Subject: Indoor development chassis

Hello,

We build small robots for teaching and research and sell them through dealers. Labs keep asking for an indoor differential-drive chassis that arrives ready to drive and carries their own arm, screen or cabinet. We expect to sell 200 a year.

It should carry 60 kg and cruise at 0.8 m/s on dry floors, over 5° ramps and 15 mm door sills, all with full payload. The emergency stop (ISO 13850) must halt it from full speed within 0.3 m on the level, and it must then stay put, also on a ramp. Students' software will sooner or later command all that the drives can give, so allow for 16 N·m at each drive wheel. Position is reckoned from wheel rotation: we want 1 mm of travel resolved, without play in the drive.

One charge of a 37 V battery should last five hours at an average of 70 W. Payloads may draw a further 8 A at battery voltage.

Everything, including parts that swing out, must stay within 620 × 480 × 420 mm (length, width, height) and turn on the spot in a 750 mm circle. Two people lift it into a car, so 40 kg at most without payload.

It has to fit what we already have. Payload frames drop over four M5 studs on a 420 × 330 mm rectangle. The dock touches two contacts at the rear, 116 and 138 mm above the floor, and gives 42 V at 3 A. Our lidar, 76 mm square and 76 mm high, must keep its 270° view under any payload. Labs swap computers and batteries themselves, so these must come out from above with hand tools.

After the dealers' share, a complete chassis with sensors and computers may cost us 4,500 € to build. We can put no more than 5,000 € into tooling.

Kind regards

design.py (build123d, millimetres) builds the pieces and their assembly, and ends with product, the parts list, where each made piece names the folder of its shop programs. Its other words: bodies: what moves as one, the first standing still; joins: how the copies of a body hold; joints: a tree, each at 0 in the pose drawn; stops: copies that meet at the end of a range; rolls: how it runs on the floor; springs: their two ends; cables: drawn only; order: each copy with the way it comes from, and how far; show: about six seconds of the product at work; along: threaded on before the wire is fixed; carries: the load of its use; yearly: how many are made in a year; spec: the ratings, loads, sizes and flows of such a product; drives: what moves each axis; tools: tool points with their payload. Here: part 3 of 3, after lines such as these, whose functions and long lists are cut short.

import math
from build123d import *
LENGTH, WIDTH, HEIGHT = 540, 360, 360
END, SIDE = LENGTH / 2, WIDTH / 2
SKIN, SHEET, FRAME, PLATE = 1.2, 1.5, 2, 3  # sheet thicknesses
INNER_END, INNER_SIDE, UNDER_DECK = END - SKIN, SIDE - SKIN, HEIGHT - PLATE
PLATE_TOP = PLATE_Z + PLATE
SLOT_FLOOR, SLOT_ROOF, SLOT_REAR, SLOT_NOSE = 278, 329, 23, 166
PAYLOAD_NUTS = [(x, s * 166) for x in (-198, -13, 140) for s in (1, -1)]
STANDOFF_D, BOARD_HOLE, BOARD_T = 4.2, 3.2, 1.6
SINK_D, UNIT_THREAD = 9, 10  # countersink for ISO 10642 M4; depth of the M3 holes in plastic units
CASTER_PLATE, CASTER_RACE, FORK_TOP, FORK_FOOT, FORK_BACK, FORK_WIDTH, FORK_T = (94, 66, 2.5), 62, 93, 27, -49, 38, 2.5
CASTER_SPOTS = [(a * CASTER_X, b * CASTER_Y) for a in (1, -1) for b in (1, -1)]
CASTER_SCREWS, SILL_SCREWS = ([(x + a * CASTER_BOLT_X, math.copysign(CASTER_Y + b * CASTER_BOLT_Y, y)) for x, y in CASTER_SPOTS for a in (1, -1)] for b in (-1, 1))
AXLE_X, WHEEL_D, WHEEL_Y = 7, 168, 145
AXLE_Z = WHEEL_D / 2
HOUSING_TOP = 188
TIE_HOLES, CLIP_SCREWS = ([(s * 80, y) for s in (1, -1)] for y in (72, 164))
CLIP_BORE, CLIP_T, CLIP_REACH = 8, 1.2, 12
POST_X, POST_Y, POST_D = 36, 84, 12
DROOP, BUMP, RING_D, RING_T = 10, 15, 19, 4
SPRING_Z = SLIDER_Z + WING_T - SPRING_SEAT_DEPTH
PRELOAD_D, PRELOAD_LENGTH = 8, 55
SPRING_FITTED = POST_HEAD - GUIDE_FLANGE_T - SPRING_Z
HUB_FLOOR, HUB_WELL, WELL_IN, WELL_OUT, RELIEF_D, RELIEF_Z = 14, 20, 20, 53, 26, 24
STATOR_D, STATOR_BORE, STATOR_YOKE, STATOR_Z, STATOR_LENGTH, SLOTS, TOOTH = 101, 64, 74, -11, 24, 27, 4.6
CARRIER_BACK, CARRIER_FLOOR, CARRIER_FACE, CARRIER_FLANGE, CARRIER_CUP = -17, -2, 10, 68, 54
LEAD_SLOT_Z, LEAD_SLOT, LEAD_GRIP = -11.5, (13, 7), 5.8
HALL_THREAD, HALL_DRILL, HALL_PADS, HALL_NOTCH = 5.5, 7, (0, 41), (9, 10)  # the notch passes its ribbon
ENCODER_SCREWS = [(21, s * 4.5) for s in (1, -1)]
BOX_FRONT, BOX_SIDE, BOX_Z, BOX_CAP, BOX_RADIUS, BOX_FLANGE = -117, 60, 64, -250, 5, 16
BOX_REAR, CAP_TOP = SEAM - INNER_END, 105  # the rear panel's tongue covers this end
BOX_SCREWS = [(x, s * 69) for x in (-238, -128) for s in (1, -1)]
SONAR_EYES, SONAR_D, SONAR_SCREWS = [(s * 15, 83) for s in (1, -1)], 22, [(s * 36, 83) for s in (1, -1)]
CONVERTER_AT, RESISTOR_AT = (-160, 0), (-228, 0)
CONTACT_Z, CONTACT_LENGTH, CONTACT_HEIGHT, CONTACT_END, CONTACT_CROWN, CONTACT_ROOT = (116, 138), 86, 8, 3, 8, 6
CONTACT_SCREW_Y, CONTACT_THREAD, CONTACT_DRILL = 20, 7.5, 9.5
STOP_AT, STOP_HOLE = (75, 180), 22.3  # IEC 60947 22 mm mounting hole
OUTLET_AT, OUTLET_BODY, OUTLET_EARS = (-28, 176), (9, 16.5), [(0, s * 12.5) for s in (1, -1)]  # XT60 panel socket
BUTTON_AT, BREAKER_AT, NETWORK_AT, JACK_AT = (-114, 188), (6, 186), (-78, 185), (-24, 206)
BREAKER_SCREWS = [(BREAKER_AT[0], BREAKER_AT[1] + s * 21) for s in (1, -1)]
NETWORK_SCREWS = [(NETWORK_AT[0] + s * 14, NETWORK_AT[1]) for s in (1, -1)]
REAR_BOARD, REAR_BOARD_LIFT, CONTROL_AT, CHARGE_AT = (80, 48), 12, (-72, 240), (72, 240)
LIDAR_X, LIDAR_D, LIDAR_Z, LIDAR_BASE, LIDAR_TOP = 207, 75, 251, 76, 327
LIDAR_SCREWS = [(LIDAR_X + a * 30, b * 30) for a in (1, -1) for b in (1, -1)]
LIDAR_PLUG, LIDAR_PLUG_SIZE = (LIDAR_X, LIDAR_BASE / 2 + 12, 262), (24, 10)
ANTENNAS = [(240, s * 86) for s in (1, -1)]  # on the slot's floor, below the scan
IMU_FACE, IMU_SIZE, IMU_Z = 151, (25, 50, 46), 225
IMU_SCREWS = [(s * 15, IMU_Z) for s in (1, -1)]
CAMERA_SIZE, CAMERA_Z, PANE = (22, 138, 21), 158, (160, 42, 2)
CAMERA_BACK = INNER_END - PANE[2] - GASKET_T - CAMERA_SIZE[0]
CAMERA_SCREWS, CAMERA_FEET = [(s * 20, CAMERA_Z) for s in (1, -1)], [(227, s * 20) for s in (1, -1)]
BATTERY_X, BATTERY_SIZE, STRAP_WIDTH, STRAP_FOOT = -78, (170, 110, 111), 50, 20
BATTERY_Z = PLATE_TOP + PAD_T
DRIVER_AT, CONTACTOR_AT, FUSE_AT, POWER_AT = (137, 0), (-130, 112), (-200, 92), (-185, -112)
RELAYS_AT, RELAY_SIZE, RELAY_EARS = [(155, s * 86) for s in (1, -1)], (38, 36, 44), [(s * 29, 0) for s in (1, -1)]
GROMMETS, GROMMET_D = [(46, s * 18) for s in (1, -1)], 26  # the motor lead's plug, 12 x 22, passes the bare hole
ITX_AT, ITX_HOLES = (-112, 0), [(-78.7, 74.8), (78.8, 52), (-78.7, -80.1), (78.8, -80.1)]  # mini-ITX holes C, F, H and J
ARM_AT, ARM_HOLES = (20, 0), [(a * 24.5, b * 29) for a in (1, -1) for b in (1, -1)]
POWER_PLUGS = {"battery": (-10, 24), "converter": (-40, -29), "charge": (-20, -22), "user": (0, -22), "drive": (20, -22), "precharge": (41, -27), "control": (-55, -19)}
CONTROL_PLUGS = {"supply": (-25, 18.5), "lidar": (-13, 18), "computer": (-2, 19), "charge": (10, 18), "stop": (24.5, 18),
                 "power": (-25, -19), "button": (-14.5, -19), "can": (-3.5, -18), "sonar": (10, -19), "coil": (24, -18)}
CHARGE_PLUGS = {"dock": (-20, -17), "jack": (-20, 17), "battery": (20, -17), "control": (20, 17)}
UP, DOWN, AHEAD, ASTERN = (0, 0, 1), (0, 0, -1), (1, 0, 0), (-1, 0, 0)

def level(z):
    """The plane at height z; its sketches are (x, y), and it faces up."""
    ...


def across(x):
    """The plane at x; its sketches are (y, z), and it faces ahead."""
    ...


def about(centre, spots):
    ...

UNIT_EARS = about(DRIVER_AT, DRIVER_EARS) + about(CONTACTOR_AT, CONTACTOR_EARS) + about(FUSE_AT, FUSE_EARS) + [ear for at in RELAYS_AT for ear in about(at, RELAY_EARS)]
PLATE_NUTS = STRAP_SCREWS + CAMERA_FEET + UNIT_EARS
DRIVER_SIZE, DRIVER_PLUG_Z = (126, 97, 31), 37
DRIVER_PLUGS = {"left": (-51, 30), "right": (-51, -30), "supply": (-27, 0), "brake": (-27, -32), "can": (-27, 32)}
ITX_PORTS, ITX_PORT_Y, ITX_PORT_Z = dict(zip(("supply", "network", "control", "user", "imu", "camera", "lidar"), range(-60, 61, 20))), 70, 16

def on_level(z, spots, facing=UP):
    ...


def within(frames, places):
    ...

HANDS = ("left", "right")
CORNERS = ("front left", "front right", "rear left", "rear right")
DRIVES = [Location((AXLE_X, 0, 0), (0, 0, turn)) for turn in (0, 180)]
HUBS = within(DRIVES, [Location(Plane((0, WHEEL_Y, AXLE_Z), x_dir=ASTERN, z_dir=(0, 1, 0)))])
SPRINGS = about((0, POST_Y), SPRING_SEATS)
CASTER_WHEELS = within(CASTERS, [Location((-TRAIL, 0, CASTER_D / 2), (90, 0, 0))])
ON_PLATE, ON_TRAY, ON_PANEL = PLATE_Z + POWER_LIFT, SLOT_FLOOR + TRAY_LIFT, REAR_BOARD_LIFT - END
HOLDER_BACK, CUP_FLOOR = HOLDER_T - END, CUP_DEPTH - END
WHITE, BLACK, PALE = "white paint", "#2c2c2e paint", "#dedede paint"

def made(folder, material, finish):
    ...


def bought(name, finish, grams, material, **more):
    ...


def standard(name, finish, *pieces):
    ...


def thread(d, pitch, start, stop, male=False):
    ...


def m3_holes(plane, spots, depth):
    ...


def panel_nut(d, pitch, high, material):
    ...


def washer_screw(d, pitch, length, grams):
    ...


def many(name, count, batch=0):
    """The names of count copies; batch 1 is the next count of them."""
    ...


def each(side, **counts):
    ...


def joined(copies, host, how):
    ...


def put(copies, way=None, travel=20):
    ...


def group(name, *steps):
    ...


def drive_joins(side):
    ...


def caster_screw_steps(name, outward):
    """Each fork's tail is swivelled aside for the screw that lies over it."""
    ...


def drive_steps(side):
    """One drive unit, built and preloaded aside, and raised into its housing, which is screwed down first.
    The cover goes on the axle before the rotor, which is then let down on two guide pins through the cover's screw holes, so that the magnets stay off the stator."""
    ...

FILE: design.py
def lead(d, finish, *corners, first="chassis"):
    """A cable that runs straight from corner to corner and rounds each at a little over three diameters; its first two points are on the body first."""
    points = [Vector(*p) for p in corners]
    through = [(points[0], points[1] - points[0])]
    for a, b, c in zip(points, points[1:], points[2:]):
        reach = 3.2 * d * math.tan(math.radians((b - a).get_angle(c - b)) / 2)
        through += [(b - (b - a).normalized() * reach, b - a), (b + (c - b).normalized() * reach, c - b)]
    through.append((points[-1], points[-1] - points[-2]))
    return {"d": d, "finish": finish, "through": [[first if k < 2 else "chassis", list(p), list(way.normalized())] for k, (p, way) in enumerate(through)]}


def hub_lead(side, d, finish, *corners):
    """A wire inside a motor."""
    wire = lead(d, finish, *[(HUBS[side] * Pos(*p)).position for p in corners])
    return wire | {"through": [[f"{HANDS[side]} carriage", p, way] for _, p, way in wire["through"]]}


def rise(terminal, z):
    """Up from a terminal to the height of its run."""
    return [terminal, (*terminal[:2], z)]


def fall(terminal, z):
    return rise(terminal, z)[::-1]


def out_to(terminal, x):
    return [terminal, (x, *terminal[1:])]


def in_from(terminal, x):
    return out_to(terminal, x)[::-1]


def terminals(centre, z, spots):
    return {name: (centre[0] + u, centre[1] + v, z) for name, (u, v) in spots.items()}


POWER = terminals(POWER_AT, ON_PLATE + BOARD_T, POWER_PLUGS)
DRIVER = terminals(DRIVER_AT, PLATE_TOP + DRIVER_PLUG_Z, DRIVER_PLUGS)
ITX = terminals(ITX_AT, ON_TRAY + ITX_PORT_Z, {name: (x, ITX_PORT_Y) for name, x in ITX_PORTS.items()})
USER = terminals(ARM_AT, ON_TRAY + ITX_PORT_Z, {"link": (-9, 32), "radio": (9, 32)})
FUSE = terminals(FUSE_AT, PLATE_TOP + 20, {"in": (12, 0), "out": (-12, 0)})
CONTACTOR = terminals(CONTACTOR_AT, PLATE_TOP + 40, {"in": (5, -10), "out": (5, 10), "coil": (-9, 0)})
RELAYS = [terminals(at, PLATE_TOP + RELAY_SIZE[2], {"motor": (-10, s * 8), "driver": (-10, -s * 8), "coil": (10, s * 8), "loop": (10, -s * 8)}) for at, s in zip(RELAYS_AT, (1, -1))]
CONVERTER = terminals(CONVERTER_AT, BOX_Z + SKIN + 20, {"in": (-37, -22), "computer": (-37, 0), "control": (-37, -10)})
CONTROL, CHARGE = ({name: (ON_PANEL + BOARD_T, at[0] + u, at[1] + v) for name, (u, v) in plugs.items()} for at, plugs in ((CONTROL_AT, CONTROL_PLUGS), (CHARGE_AT, CHARGE_PLUGS)))
PACK = {pole: (BATTERY_X - BATTERY_SIZE[0] / 2 - 8, y, BATTERY_Z + 89) for pole, y in (("plus", 44), ("minus", 36))}
SWITCH = {end: (36 - INNER_END, BREAKER_AT[0], BREAKER_AT[1] + z) for end, z in (("in", -12), ("out", 12))}
RUN_Z = HOUSING_TOP + CLIP_T + CLIP_BORE / 2
RED, JACKET, GREY, BLUE = "red plastic", "black rubber", "grey plastic", "blue plastic"


def beside(terminal, dx=0, dy=0, dz=0):
    return (terminal[0] + dx, terminal[1] + dy, terminal[2] + dz)


def clipped(side, front, dy=0, dz=0):
    """A run from rear to front through the clips on a wheel housing."""
    return [(x, side * (CLIP_SCREWS[0][1] - CLIP_REACH + dy), RUN_Z + dz) for x in (-108, front)]

def motor_leads(side):
    """The phases pass a window of the carrier to the winding's ring; all wires stay 1.2 or more from what turns."""
    s, (x, y) = 1 - 2 * side, GROMMETS[side]
    hall = (*HALL_PADS, CARRIER_BACK - BOARD_T)
    return [
        lead(6, JACKET, (AXLE_X, s * (WHEEL_Y + LEAD_SLOT_Z - 5), AXLE_Z), (AXLE_X, s * 36, AXLE_Z), (x, y, AXLE_Z - 18), (x, y, 206), *fall(RELAYS[side]["motor"], 206), first=f"{HANDS[side]} carriage"),
        lead(5, JACKET, *rise(RELAYS[side]["driver"], 178), *fall(DRIVER[HANDS[side]], 178)),
        *[hub_lead(side, 1.5, colour, (u, 0, LEAD_SLOT_Z - 5), (u, 0, LEAD_SLOT_Z + 2), (u, 23.5, LEAD_SLOT_Z + 2), (u, 23.5, HUB_WELL - 2.5), (u, STATOR_YOKE / 2 + 1, STATOR_Z + STATOR_LENGTH + 2.7))
          for u, colour in ((-1.6, "yellow plastic"), (0, "green plastic"), (1.6, BLUE))],
        hub_lead(side, 1, GREY, (0, 2, LEAD_SLOT_Z - 5), (0, 2, LEAD_SLOT_Z), (0, 19, LEAD_SLOT_Z), beside(hall, dy=-13, dz=-0.6), beside(hall, dz=-0.5)),
        hub_lead(side, 1, GREY, (2, 0, LEAD_SLOT_Z - 5), (2, 0, LEAD_SLOT_Z), (2, 16, LEAD_SLOT_Z), (20, 16, LEAD_SLOT_Z), (20, 8, LEAD_SLOT_Z)),
    ]


# Rails and leads:
#   Pack, 37 V (42 V full), 30 A: pack plus, main fuse 30 A, main switch, power board; pack minus straight to the power board. Pack and drive leads are 4 mm2.
#   Drive, 37 V, 20 A fuse: power board, contactor, servo driver. Each motor takes 8 A rated and 16 A peak from its channel; its lead carries the three phases,
#     which pass its brake relay, and 5 V, the Hall and encoder signals and the thermistor, which run on to the driver. The driver's chopper feeds the brake resistor.
#   Precharge: a transistor and 22 ohm on the power board bridge the open contactor, by a lead to its outlet: 1.9 A at most, 1.9 J into a link of 2200 uF.
#     The controller closes the contactor after 0.3 s, on 1.6 V and about 11 A, if the link has come up; it then ends the precharge, as the stop timer does too.
#   Read-back: the contactor's mirror contact and the fourth contact of each brake relay lie in series, in the coil lead; the power board reports the link's voltage.
#     Unless all three have dropped and the link has run down, the controller refuses a start or a reset.
#   12 V, 10 A, from the converter (5 A fuse and the power board's switch on its input; 1 mm2 leads): navigation computer and its fan, control board.
#     The control board has a 1 A fuse for the lidar's supply lead, and a 2 A fuse for itself, the stop circuit and the coils of contactor and brake relays.
#   5 V: from the navigation computer to camera, inertial sensor and user computer; from the control board to the ultrasonic ranger.
#   The control board's serial port is 3.3 V logic: a USB to 3.3 V UART lead joins it to a USB port of the navigation computer.
#   Power button: turns the converter on through the latch lead; the control board then keeps it on, and lets go after a shutdown or at low battery. The computer boots on power.
#   Charge, 42 V, 3 A, 5 A fuse: strips or socket, charge board (diodes and relay), power board; the main switch must be on, the robot need not be.
#   User outlet: 37 V, 10 A fuse, from the power board to the rear panel.
#   Without coil current, for whatever cause, the contactor is open and the brake relays short the motors' phases: the robot is braked to a creep; there is no holding brake.
#   No two sockets of the control board are alike; stop lead (Mini-Fit) and coil lead (Micro-Fit) each have a latching housing that nothing else in the robot has.
CABLES = [
    *motor_leads(0), *motor_leads(1),
    lead(3.5, RED, *out_to(PACK["plus"], -188), (-188, 44, 160), *fall(FUSE["in"], 160)),
    lead(3.5, RED, *rise(FUSE["out"], 147.5), (-212, 6, 147.5), *in_from(SWITCH["in"], -212)),
    lead(3.5, RED, *out_to(SWITCH["out"], -191.4), *fall(beside(POWER["battery"], 3.6), 198)),
    lead(3.5, JACKET, *out_to(PACK["minus"], -198.6), *fall(beside(POWER["battery"], -3.6), 205)),
    lead(3.5, RED, *rise(beside(POWER["drive"], 3.6), 250), (-125, -100, 250), *fall(CONTACTOR["in"], 250)),
    lead(2.5, RED, *rise(POWER["precharge"], 258), (-131, -100, 258), *fall(beside(CONTACTOR["out"], -5, 4), 258)),
    lead(3.5, RED, *rise(CONTACTOR["out"], RUN_Z), *clipped(1, 117, -1.5, -1), (117, 25, RUN_Z), *fall(beside(DRIVER["supply"], dy=5), RUN_Z)),
    lead(3.5, JACKET, *rise(beside(POWER["drive"], -3.6), RUN_Z), (-150, -150, RUN_Z), *clipped(-1, 117, 2, -0.5), (117, -25, RUN_Z), *fall(beside(DRIVER["supply"], dy=-5), RUN_Z)),
    lead(4, JACKET, *rise((RESISTOR_AT[0], -20, BOX_Z + SKIN + 20), RUN_Z), *clipped(-1, 110, -2, -0.5), *fall(DRIVER["brake"], RUN_Z)),
    lead(3, JACKET, *rise(POWER["converter"], 163), (-216, -22, 163), *in_from(CONVERTER["in"], -211)),
    lead(4, JACKET, *out_to(CONVERTER["computer"], -211), (-211, 0, 135), (-220, 24, 160), (-220, 24, 325), *fall(ITX["supply"], 325)),
    lead(4, JACKET, *out_to(CONVERTER["control"], -211), (-211, -10, 140), (-204, -45, 185), (-204, -97, 235), *in_from(CONTROL["supply"], -204)),
    lead(3, JACKET, *out_to(CHARGE["battery"], -178), (-178, -112, 223), *fall(POWER["charge"], 190)),
    lead(5, JACKET, *rise(POWER["user"], OUTLET_AT[1]), (-222, -70, OUTLET_AT[1]), *in_from((17 - END, *OUTLET_AT), -222)),
    lead(2.5, GREY, *rise(POWER["control"], CONTROL["power"][2]), *in_from(CONTROL["power"], -240)),
    *[lead(2, colour, (HOLDER_BACK + 2, CONTACT_SCREW_Y + 14, z), (HOLDER_BACK + 2, 43, z), (x, 43, z), (x, 43, 190), *in_from(beside(CHARGE["dock"], dy=dy), x))
      for z, colour, x, dy in zip(CONTACT_Z, (JACKET, RED), (-226, -230), (-2.5, 2.5))],
    lead(3, JACKET, *out_to((13 - END, *JACK_AT), -236), (-236, JACK_AT[0], 240), *in_from(CHARGE["jack"], -236)),
    lead(3, GREY, *out_to(CHARGE["control"], -226), (-226, 0, 248), (-226, -45, 248), *in_from(CONTROL["charge"], -226)),
    lead(3, GREY, *out_to((CUP_FLOOR + 48, *STOP_AT), -188), (-188, STOP_AT[0], 258), *in_from(CONTROL["stop"], -188)),
    lead(2.5, GREY, *rise(CONTACTOR["coil"], 240), (-139, -20, 240), *in_from(CONTROL["coil"], -200)),
    lead(2.5, GREY, *rise(beside(CONTACTOR["coil"], dy=8), RUN_Z), (-130, 154, RUN_Z - 1.2), *clipped(1, 165, 2.2, -1.2), *fall(RELAYS[0]["coil"], RUN_Z - 1.2)),
    lead(2.5, GREY, *rise(RELAYS[0]["loop"], 170), *fall(RELAYS[1]["loop"], 170)),
    lead(2.5, GREY, *out_to((34 - END, *BUTTON_AT), -218), (-218, BUTTON_AT[0], 205), *in_from(CONTROL["button"], -228)),
    lead(2.5, GREY, *out_to(CONTROL["can"], -200), (-145, -110, 212), *clipped(-1, 113, 0, 2.5), *fall(DRIVER["can"], 208)),
    lead(2.5, GREY, *out_to((BOX_REAR + SKIN + 16, -30, SONAR_EYES[0][1] + 8), -242), (-242, -30, 150), (-228, -48, 185), *in_from(CONTROL["sonar"], -228)),
    lead(2.5, GREY, *out_to(CONTROL["computer"], -220), (-220, -83, 331), *fall(ITX["control"], 331)),
    lead(4, BLUE, *out_to((30 - END, *NETWORK_AT), -214), (-214, -60, 230), (-214, -60, 328), *fall(ITX["network"], 328)),
    lead(4, BLUE, *rise(ITX["user"], 326), *fall(USER["link"], 326)),
    lead(3, JACKET, *out_to(CONTROL["lidar"], -196), (-196, -60, 246), (-196, 120, 246), (-140, 152, RUN_Z + 2.3), *clipped(1, 185, 0, 2.3), (LIDAR_X + 6, 85, 225),
         beside(LIDAR_PLUG, 6, 35), beside(LIDAR_PLUG, 6)),
    lead(4, JACKET, beside(LIDAR_PLUG, -6), beside(LIDAR_PLUG, -6, 28), beside(LIDAR_PLUG, -6, 28, -30), (85, 40, 232), (85, 20, 324), (40, 55, 324), *fall(ITX["lidar"], 324)),
    lead(3, JACKET, *out_to((IMU_FACE - IMU_SIZE[0] - 7, -15, IMU_Z), 76), (76, -15, 339), (20, 50, 339), *fall(ITX["imu"], 339)),
    lead(3, JACKET, *out_to((CAMERA_BACK, 42, CAMERA_Z), 215), (180, 42, 215), (92, 55, 215), (92, 55, 332), (30, 60, 332), *fall(ITX["camera"], 332)),
    lead(1.5, RED, *rise((ITX_AT[0], ITX_AT[1] - 62, ON_TRAY + BOARD_T + 8), 314), (ITX_AT[0], ITX_AT[1] - 35, 314)),
    *[lead(1.8, JACKET, *rise((x, y, SLOT_FLOOR - 16), 215), (200, 1.2 * y, 215), (130, y, 244), (68, 0.6 * y, 244), (68, 0.6 * y, 316), *fall(beside(USER["radio"], dy=y / 20), 316)) for x, y in ANTENNAS],
]

CASTER = "swivel caster 75 mm with plate, double ball race, polyurethane tread, 50 kg"
STATOR = "wound stator 101 x 24, 27 slots, notched bore, for a 36 V 250 W outer-rotor brushless motor, 8 N m, 16 N m peak"
COMPUTER = "mini-ITX computer 12 V 25 W with heat sink and fan"

product = {
    "name": "Mobile robot development chassis",
    "yearly": 200,
    "pieces": {
        "Base plate": made("base_plate", "mild steel S235", BLACK),
        "Post shelf": made("post_shelf", "mild steel S235", BLACK),
        **{name: made(name.lower().replace(" ", "_"), "steel DC01", BLACK) for name in (
            "Wheel guard", "Rear box", "Rear box cap", "Battery strap", "Camera bracket", "Lidar bracket", "Bushing keeper")},
        **{name: made(name.lower().replace(" ", "_"), "steel DC01", WHITE) for name in (
            "Shell", "Shelf", "Slot wall", "Slot ceiling", "Left deck rail", "Right deck rail", "Front upright", "Rear upright", "Panel strip", "Rear panel")},
        "Deck": made("deck", "mild steel S235", WHITE),
        "Sill": made("sill", "mild steel S235", WHITE),
        "Shelf beam": made("shelf_beam", "mild steel S235", WHITE),
        "Wheel housing": made("wheel_housing", "aluminium 5052-H32", BLACK),
        "Lid": made("lid", "aluminium 5052-H32", WHITE),
        "Computer shelf": made("computer_shelf", "aluminium 5052-H32", "aluminium"),
        "Guide post": made("guide_post", "hardened shaft steel", "steel"),
        "Slider": made("slider", "aluminium 6061-T6", "aluminium"),
        "Axle cap": made("axle_cap", "aluminium 6061-T6", "aluminium"),
        "Spring": made("spring", "spring steel", "yellow paint"),
        "Spring guide": made("spring_guide", "acetal (POM)", "black plastic"),
        "Bushing spacer": made("bushing_spacer", "acetal (POM)", "black plastic"),
        "Post bridge": made("post_bridge", "aluminium 6061-T6", "aluminium"),
        "Axle": made("axle", "steel C45", "blackened steel"),
        "Stator carrier": made("stator_carrier", "aluminium 6061-T6", "aluminium"),
        "Hub": made("hub", "aluminium 6061-T6", PALE),
        "Hub cover": made("hub_cover", "aluminium 6061-T6", PALE),
        "Contact holder": made("contact_holder", "phenolic laminate", "#4b4258 plastic"),
        "Charging strip": made("charging_strip", "copper", "copper"),
        "Stop cup": made("stop_cup", "acetal (POM)", "yellow plastic"),
        "Camera pane": made("camera_pane", "acrylic", "clear"),
        "Battery pad": made("battery_pad", "foam", "black foam"),
        "Camera gasket": made("camera_gasket", "foam", "black foam"),
        **{name: made(name.lower().replace(" ", "_"), "FR4", "green plastic") for name in ("Hall board", "Power board", "Control board", "Charge board")},
        "Caster plate": bought(CASTER, BLACK, 210, "steel"),
        "Caster fork": bought(CASTER, BLACK, 190, "steel"),
        "Caster wheel": bought(CASTER, "#2a2a2c plastic", 110, "TPU"),
        "Tyre": bought("solid tyre 6.5 inch, 168 x 46", "black rubber", 440, "rubber NR"),
        "Stator": bought(STATOR, "steel", 550, "electrical steel M400-50A"),
        "Winding": bought(STATOR, "copper", 280, "copper"),
        "Magnet ring": bought("outer rotor 114 x 26, steel ring with 30 NdFeB magnets", "nickel", 390, "steel"),
        "Encoder head": bought("magnetic encoder read head 5 V, 4096 lines", "black plastic", 5, "PBT-GF30", threads=m3_holes(level(CARRIER_FLOOR), ENCODER_SCREWS, -UNIT_THREAD)),
        "Encoder ring": bought("multipole magnet ring 38 x 44 x 1.5", "dark grey plastic", 4, "ferrite"),
        "Key": bought("parallel key DIN 6885 A 6 x 6 x 12", "steel", 3, "steel C45"),
        "Shaft seal": bought("shaft seal DIN 3760 17 x 28 x 5", "black rubber", 4, "rubber NBR"),
        "Wave washer": bought("nested wave spring washer 15.3 x 19.5, 3 turns of 0.22, 3 waves, free height 1.5, 80 N at 0.8", "blackened steel", 0.6, "spring steel"),
        "Ball bushing": bought("linear ball bushing LM12UU", "steel", 42, "bearing steel 100Cr6"),
        **{name: bought("rubber buffer washer 11.8 x 19 x 4", "black rubber", 1, "rubber NBR") for name in ("Droop ring", "Bump ring")},
        "Levelling washer": bought("rubber washer 3.8 x 14 x 4", "black rubber", 0.7, "rubber NBR"),
        "Grommet": bought("split grommet for a 6 mm cable, hole 26, panel 3", "black rubber", 4, "rubber EPDM"),
        "Lead bush": bought("sealing bush for a 6 mm cable, hole 8", "black rubber", 1, "rubber EPDM"),
        "Cable clip": bought("P-clip 8 mm for M4", "black plastic", 1, "PA6"),
        "Battery": bought("lithium-ion battery pack 37 V 10 Ah with protection board and thermistor, 30 A plug", "#3a3a3d plastic", 2500, "ABS V0"),
        "Main fuse": bought("fuse holder with fuse 58 V 30 A", "black plastic", 30, "PA6-GF30 V0"),
        "Main switch": bought("rocker circuit breaker switch 80 V DC 30 A", "black plastic", 60, "PA6-GF30 V0", threads=m3_holes(level(SKIN), about([-v for v in BREAKER_AT], BREAKER_SCREWS), UNIT_THREAD)),
        "Contactor": bought("DC contactor 48 V 40 A with mirror contact, coil 12 V 2 W", "black plastic", 90, "PBT-GF30 V0"),
        "Brake relay": bought("flange-mount power relay, four changeover contacts 16 A, coil 12 V 1.3 W", "grey plastic", 70, "PC V0"),
        "Servo driver": bought("two-channel brushless servo driver 24-48 V, 15 A and 30 A peak each, CAN, quick-stop input, brake chopper", "#33363b paint", 430, "aluminium"),
        "Converter": bought("DC-DC converter 30-60 V to 12 V 10 A", "aluminium", 260, "aluminium"),
        "Brake resistor": bought("aluminium-housed brake resistor 10 ohm 100 W", "gold", 70, "aluminium"),
        "Navigation computer": bought(COMPUTER, "#1d5c3a plastic", 330, "FR4"),
        "Computer fan": bought(COMPUTER, "black plastic", 160, "aluminium"),
        "User computer": bought("quad-core 1.2 GHz computer board 5 V 4 W with dual-band radio", "#1d5c3a plastic", 50, "FR4"),
        "Lidar": bought("2D lidar sensor 25 m, 270 degrees, 12 V 4 W", "#141414 plastic", 240, "PC", threads=m3_holes(level(LIDAR_Z), LIDAR_SCREWS, 8)),
        "Depth camera": bought("depth camera 0.4-2 m, USB 5 V 2 W", "#34342c plastic", 90, "aluminium", threads=m3_holes(across(CAMERA_BACK), CAMERA_SCREWS, 8)),
        "Inertial sensor": bought("inertial measurement unit, USB 5 V", "#3a3a3d paint", 60, "aluminium", threads=m3_holes(across(IMU_FACE), IMU_SCREWS, -8)),
        "Ultrasonic ranger": bought("ultrasonic range sensor 5-50 cm, 5 V", "light grey plastic", 30, "ABS", inside="dark grey plastic", threads=m3_holes(level(SKIN), SONAR_SCREWS, UNIT_THREAD)),
        "Stop button": bought("emergency stop button 22 mm, latching, two NC contacts 5 A", "red plastic", 35, "PA6 V0", threads=[thread(22, 1, (0, 0, 0), (0, 0, 16), True)]),
        "Stop button nut": panel_nut(22, 1, 5, "brass"),
        "Power button": bought("metal push button 19 mm, 48 V 1 A", "stainless steel", 20, "stainless steel 304", threads=[thread(19, 1, (0, 0, 0), (0, 0, 18), True)]),
        "Power button nut": panel_nut(19, 1, 3, "brass"),
        "Antenna": bought("low-profile panel antenna 2.4 and 5 GHz", "white plastic", 10, "ABS", threads=[thread(12, 1, (0, 0, 0), (0, 0, 10), True)]),
        "Antenna nut": panel_nut(12, 1, 3, "brass"),
        "Charge socket": bought("DC panel socket 5.5 x 2.1, 48 V 5 A", "nickel", 5, "brass", threads=[thread(8, 1, (0, 0, 0), (0, 0, 8), True)]),
        "Network socket": bought("RJ45 panel socket", "black plastic", 12, "PBT-GF30 V0", threads=m3_holes(level(SKIN), about([-v for v in NETWORK_AT], NETWORK_SCREWS), 7)),
        "User outlet": bought("XT60 panel socket 60 V 30 A", "black plastic", 8, "PA6 V0", threads=m3_holes(level(SKIN), OUTLET_EARS, 5)),
        "Preload screw": bought("set screw M8 x 55 with hexagon socket and locking patch", "blackened steel", 17, "steel", threads=[thread(8, 1.25, (0, 0, 0), (0, 0, PRELOAD_LENGTH), True)]),
        "Shell screw": washer_screw(5, 0.8, 10, 4),
        "Bridge screw": washer_screw(5, 0.8, 12, 4),
        "Caster screw": washer_screw(6, 1, 12, 5),
        "Sill screw": washer_screw(6, 1, 16, 6),
        "Ring terminal": bought("crimp ring terminal M4", "tin", 1, "copper"),
        **standard("BEARING 6002", "steel", "Hub bearing outer", "Hub bearing inner"),
        **standard("BEARING 6003", "steel", "Cover bearing outer", "Cover bearing inner"),
        # Screws in the motors, suspension and casters, and under the base plate, carry a locking patch (DIN 267-28)
        **standard("ISO7380 M3x6", "zinc steel", "Hall screw", "Power board screw", "Rear board screw", "Computer screw", "Outlet screw"),
        **standard("ISO7380 M3x8", "zinc steel", "Camera screw", "Lidar screw", "Sensor screw", "Ranger screw", "Fitting screw"),
        **standard("ISO7380 M3x20", "zinc steel", "Encoder screw"),
        **standard("ISO7380 M4x6", "zinc steel", "Panel screw", "Computer shelf screw"),
        **standard("ISO7380 M4x8", "blackened steel", "Box screw", "Strap screw", "Camera foot screw", "Post shelf screw", "Keeper screw", "Unit screw", "Clip screw"),
        **standard("ISO10642 M4x8", "zinc steel", "Panel top screw", "Lid screw"),
        **standard("ISO7380 M4x10", "blackened steel", "Guard screw"),
        **standard("ISO7380 M4x12", "zinc steel", "Cover screw", "Contact screw"),
        **standard("ISO7380 M6x12", "blackened steel", "Post foot screw", "Post head screw"),
        **standard("ISO4762 M4x8", "blackened steel", "Housing screw"),
        **standard("ISO2338 3x8", "steel", "Stator dowel"),
        **standard("ISO4762 M6x20", "blackened steel", "Cap screw"),
        **standard("ISO10511 M3", "zinc steel", "Holder nut", "Cup nut"),
        **standard("ISO10511 M4", "zinc steel", "Box nut", "Lidar nut"),
        **standard("ISO4035 M8x1", "zinc steel", "Charge socket nut"),
        **standard("CLINCH M4", "zinc steel", "Plate nut", "Post shelf nut", "Housing nut", "Clip nut", "Strip nut", "Ledge nut", "Rail nut", "Panel nut"),
        **standard("CLINCH M5", "zinc steel", "Foot nut"),
        **standard("CLINCH M6", "zinc steel", "Caster nut", "Sill nut", "Payload nut"),
        **standard("STUD M3x10", WHITE, "Cup stud"),
        **standard("STUD M3x18", WHITE, "Holder stud"),
        **standard("STUD M4x12", "zinc steel", "Box stud"),
        **standard("STUD M4x15", "zinc steel", "Lidar stud"),
        **standard("STUD M5x8", "zinc steel", "Deck stud"),
        **standard("STANDOFF M3x8", "zinc steel", "Shelf standoff"),
        **standard("STANDOFF M3x12", "zinc steel", "Panel standoff"),
        **standard("STANDOFF M3x14", "zinc steel", "Plate standoff"),
    },
    "bodies": {
        "chassis": ["Base plate-1"],
        **{f"{hand} carriage": each(side, Slider=1, Ball_bushing=4, Bushing_spacer=2, Bushing_keeper=1, Keeper_screw=2, Axle_cap=1, Cap_screw=4, Axle=1, Key=1, Lead_bush=1, Stator_carrier=1, Stator=1, Winding=1, Hall_board=1, Hall_screw=2,
                                    Stator_dowel=1, Wave_washer=1, Encoder_head=1, Encoder_screw=2, Hub_bearing_inner=1, Cover_bearing_inner=1) for side, hand in enumerate(HANDS)},
        **{f"{hand} wheel": each(side, Hub=1, Magnet_ring=1, Tyre=1, Hub_bearing_outer=1, Hub_cover=1, Cover_bearing_outer=1, Shaft_seal=1, Encoder_ring=1, Cover_screw=6) for side, hand in enumerate(HANDS)},
        **{f"{corner} fork": [f"Caster fork-{n}"] for n, corner in enumerate(CORNERS, 1)},
        **{f"{corner} roller": [f"Caster wheel-{n}"] for n, corner in enumerate(CORNERS, 1)},
    },
    "joins": [
        *drive_joins(0), *drive_joins(1),
        *joined(each(0, Caster_nut=len(CASTER_SCREWS), Plate_nut=len(PLATE_NUTS + BOX_SCREWS), Plate_standoff=4), "Base plate-1", "press"),
        *joined(many("Box stud", 4), "Rear box-1", "press"),
        ["Rear box cap-1", "Rear box-1", "weld"],
        *joined(many("Battery pad", 2), "Base plate-1", "glue"), *joined(many("Battery pad", 2, 1), "Battery strap-1", "glue"),
        # The body: uprights, sills, strips, rails and beam are spot welded, the seams TIG welded and dressed; it is coated before pane and lidar go in
        *joined(each(0, Front_upright=2, Rear_upright=2, Sill=4, Panel_strip=2, Shelf=1, Slot_wall=1, Slot_ceiling=1, Deck=1), "Shell-1", "weld"),
        *joined(each(0, Front_upright=2, Slot_wall=1), "Shelf-1", "weld"),
        *joined(each(0, Slot_ceiling=1, Shelf_beam=1, Deck=1), "Slot wall-1", "weld"),
        *joined(each(0, Left_deck_rail=1, Right_deck_rail=1, Rear_upright=2, Slot_ceiling=1), "Deck-1", "weld"),
        *joined(each(0, Front_upright=2, Shelf=1), "Shelf beam-1", "weld"),
        *[[nut, upright, "press"] for nut, upright in zip(many("Foot nut", 4), each(0, Front_upright=2, Rear_upright=2))],
        *[join for k in range(4) for join in joined(many("Sill nut", 2, k), f"Sill-{k + 1}", "press")],
        *[join for side in (0, 1) for join in joined(many("Strip nut", 3, side), f"Panel strip-{side + 1}", "press")],
        *joined(many("Rail nut", 4)[::2], "Left deck rail-1", "press"), *joined(many("Rail nut", 4)[1::2], "Right deck rail-1", "press"),
        *joined(each(0, Lidar_stud=4, Ledge_nut=4), "Shelf-1", "press"),
        *joined(each(0, Payload_nut=len(PAYLOAD_NUTS), Deck_stud=4), "Deck-1", "press"),
        *joined(each(0, Panel_nut=2, Holder_stud=2, Cup_stud=3, Panel_standoff=8), "Rear panel-1", "press"),
        *joined(many("Shelf standoff", 8), "Computer shelf-1", "press"),
        ["Camera pane-1", "Shell-1", "glue"], ["Camera gasket-1", "Depth camera-1", "glue"],
    ],
    "joints": [
        *[{"name": f"{hand} suspension", "type": "slide", "on": "chassis", "moves": f"{hand} carriage", "at": [AXLE_X, s * POST_Y, AXLE_Z], "axis": UP, "range": [-DROOP, BUMP]} for hand, s in zip(HANDS, (1, -1))],
        *[{"name": f"{hand} drive", "type": "hinge", "on": f"{hand} carriage", "moves": f"{hand} wheel", "at": list(hub.position), "axis": [0, 1, 0]} for hand, hub in zip(HANDS, HUBS)],
        *[{"name": f"{corner} swivel", "type": "hinge", "on": "chassis", "moves": f"{corner} fork", "at": [x, y, FORK_TOP], "axis": UP} for corner, (x, y) in zip(CORNERS, CASTER_SPOTS)],
        *[{"name": f"{corner} caster", "type": "hinge", "on": f"{corner} fork", "moves": f"{corner} roller", "at": list(wheel.position), "axis": [0, 1, 0]} for corner, wheel in zip(CORNERS, CASTER_WHEELS)],
    ],
    "stops": [stop for side, hand in enumerate(HANDS) for stop in (
        {"joint": f"{hand} suspension", "at": -DROOP, "between": [f"Bushing keeper-{side + 1}", f"Droop ring-{2 * side + 1}"]},
        {"joint": f"{hand} suspension", "at": BUMP, "between": [f"Slider-{side + 1}", f"Bump ring-{2 * side + 1}"]})],
    "springs": [{"copy": f"Spring-{k + 1}", "from": [f"{HANDS[k // 2]} carriage", list(seat.position)], "to": ["chassis", list(seat.position + Vector(0, 0, SPRING_FITTED))]}
                for k, seat in enumerate(within(DRIVES, on_level(SPRING_Z, SPRINGS)))],
    "drives": [{"joint": f"{hand} drive", "by": [f"Stator-{n}", f"Magnet ring-{n}"], "rated": 8, "peak": 16, "speed": 1200, "brake": False} for n, hand in enumerate(HANDS, 1)],
    "rolls": {"along": AHEAD, "wheels": [*[[f"{hand} drive", f"Tyre-{n}"] for n, hand in enumerate(HANDS, 1)], *[[f"{corner} caster", f"Caster wheel-{n}"] for n, corner in enumerate(CORNERS, 1)]]},
    "tools": [{"on": "Lid-1", "at": [0, 0, HEIGHT], "payload_kg": 60}],
    "carries": [{"on": ["Lid-1", "Deck-1"], "newtons": 590}],
    "cables": CABLES,
    "order": [
        put("Base plate-1"), put(many("Caster nut", len(CASTER_SCREWS)) + many("Plate nut", len(PLATE_NUTS + BOX_SCREWS))[len(PLATE_NUTS):], UP), put(each(0, Plate_nut=len(PLATE_NUTS), Plate_standoff=4), DOWN),
        *drive_steps(0), *drive_steps(1), put(many("Grommet", 2), UP),
        *[put(each(k, Caster_plate=1, Caster_fork=1, Caster_wheel=1), DOWN, 40) for k in range(4)], *caster_screw_steps("Caster screw", 1),
        group("rear box", put("Rear box-1"), put(many("Box stud", 4), DOWN), put("Rear box cap-1", ASTERN, 30), put("Ultrasonic ranger-1", AHEAD, 10) | {"path": [[10, 0, 0], [0, 0, 50]]}, put(many("Ranger screw", 2), ASTERN),
              put(["Converter-1", "Brake resistor-1"], UP, 60), put(many("Box nut", 4), UP, 60)),
        put("@rear box", DOWN, 120), put(many("Box screw", 4), DOWN, 120),
        put(each(0, Servo_driver=1, Contactor=1, Main_fuse=1, Brake_relay=2), UP, 90), put(many("Unit screw", len(UNIT_EARS)), UP, 90),
        put("Power board-1", UP, 80), put(many("Power board screw", 4), UP, 80),
        group("camera", put("Camera bracket-1"), put("Depth camera-1", AHEAD), put(many("Camera screw", 2), ASTERN), put("Camera gasket-1", AHEAD)),
        put("@camera", UP, 80), put(many("Camera foot screw", 2), UP, 80),
        put(many("Battery pad", 2), UP, 90), put("Battery-1", UP, 90),
        group("strap", put("Battery strap-1"), put(many("Battery pad", 2, 1), DOWN, 130)), put("@strap", UP, 130), put(many("Strap screw", 4), UP, 130),
        *[group(f"upright {k + 1}", put(upright), put(f"Foot nut-{k + 1}", UP, 10)) for k, upright in enumerate(each(0, Front_upright=2, Rear_upright=2))],
        *[group(f"sill {k + 1}", put(f"Sill-{k + 1}"), put(many("Sill nut", 2, k), UP)) for k in range(4)],
        *[group(f"{hand} strip", put(f"Panel strip-{side + 1}"), put(many("Strip nut", 3, side), AHEAD)) for side, hand in enumerate(HANDS)],
        *[group(f"{hand} rail", put(f"{hand.title()} deck rail-1"), put(many("Rail nut", 4)[side::2], DOWN, 30)) for side, hand in enumerate(HANDS)],
        group("shelf", put("Shelf-1"), put(many("Lidar stud", 4), UP), put(many("Ledge nut", 4), DOWN)),
        group("deck", put("Deck-1"), put(many("Payload nut", len(PAYLOAD_NUTS)), DOWN, 40), put(many("Deck stud", 4), DOWN, 40), put(["@left rail", "@right rail"], DOWN, 40)),
        group("lidar", put("Lidar bracket-1"), put("Lidar-1", UP, 40), put(many("Lidar screw", 4), DOWN), put("Inertial sensor-1", ASTERN), put(many("Sensor screw", 2), AHEAD)),
        group("body", put("Shell-1"), put([f"@upright {n}" for n in range(1, 5)], DOWN, 260), put([f"@sill {n}" for n in range(1, 5)], DOWN, 30),
              put(["@left strip", "@right strip"], AHEAD, 30), put("Shelf beam-1", UP, 40), put("@shelf", UP, 100),
              put("Slot wall-1", UP, 100), put("Slot ceiling-1", UP, 50), put("@deck", UP, 50), put("Camera pane-1", ASTERN),
              put(many("Antenna", 2), UP), put(many("Antenna nut", 2), DOWN), put(many("Levelling washer", 4), DOWN), put("@lidar", DOWN, 230), put(many("Lidar nut", 4), DOWN, 170)),
        put("@body", AHEAD, 2) | {"path": [[2, 0, 0], [0, 0, 140]]}, put(many("Shell screw", 4), DOWN), *caster_screw_steps("Sill screw", -1),
        group("rear panel", put("Rear panel-1"), put(many("Panel nut", 2), DOWN, 10), put(each(0, Holder_stud=2, Cup_stud=3, Panel_standoff=8), ASTERN),
              put("Stop cup-1", AHEAD, 40), put(["Contact holder-1", "Main switch-1", "Network socket-1", "User outlet-1"], AHEAD, 40), put(each(0, Holder_nut=2, Cup_nut=3), AHEAD), put(each(0, Fitting_screw=4, Outlet_screw=2), ASTERN),
              put(many("Charging strip", 2), ASTERN), put(many("Ring terminal", 2), AHEAD), put(many("Contact screw", 4), AHEAD),
              put(each(0, Stop_button=1, Power_button=1, Charge_socket=1), ASTERN, 80), put(each(0, Stop_button_nut=1, Power_button_nut=1, Charge_socket_nut=1), AHEAD, 60),
              put(["Control board-1", "Charge board-1"], AHEAD, 70), put(many("Rear board screw", 8), AHEAD)),
        put("@rear panel", ASTERN, 90), put(many("Panel screw", 6), ASTERN), put(many("Panel top screw", 2), UP),
        group("computers", put("Computer shelf-1"), put(many("Shelf standoff", 8), DOWN), put(["Navigation computer-1", "Computer fan-1"], UP), put("User computer-1", UP), put(many("Computer screw", 8), UP)),
        put("@computers", UP, 100), put(many("Computer shelf screw", 4), UP, 100),
        put("Lid-1", UP, 40), put(many("Lid screw", 4), UP),
    ],
    "show": [
        {"move": {"roll": 60, "rear left swivel": 180, "rear right swivel": -180}, "seconds": 1},
        {"move": {"roll": 450}, "seconds": 1.2},
        {"move": {"roll": 520, "left suspension": BUMP, "right suspension": BUMP}, "seconds": 0.5},
        {"move": {"roll": 590, "left suspension": 0, "right suspension": 0}, "seconds": 0.5},
        {"move": {"roll": 540, "front left swivel": 180, "front right swivel": -180, "rear left swivel": 0, "rear right swivel": 0}, "seconds": 1},
        {"move": {"roll": 0}, "seconds": 1.8},
    ],
    "spec": {"size": [LENGTH, WIDTH, HEIGHT], "grams": 30000, "volts": 37, "watts": 70, "run_hours": 5,
             "loads": [{"joint": f"{hand} drive", "newton_metres": 16} for hand in HANDS]},
}
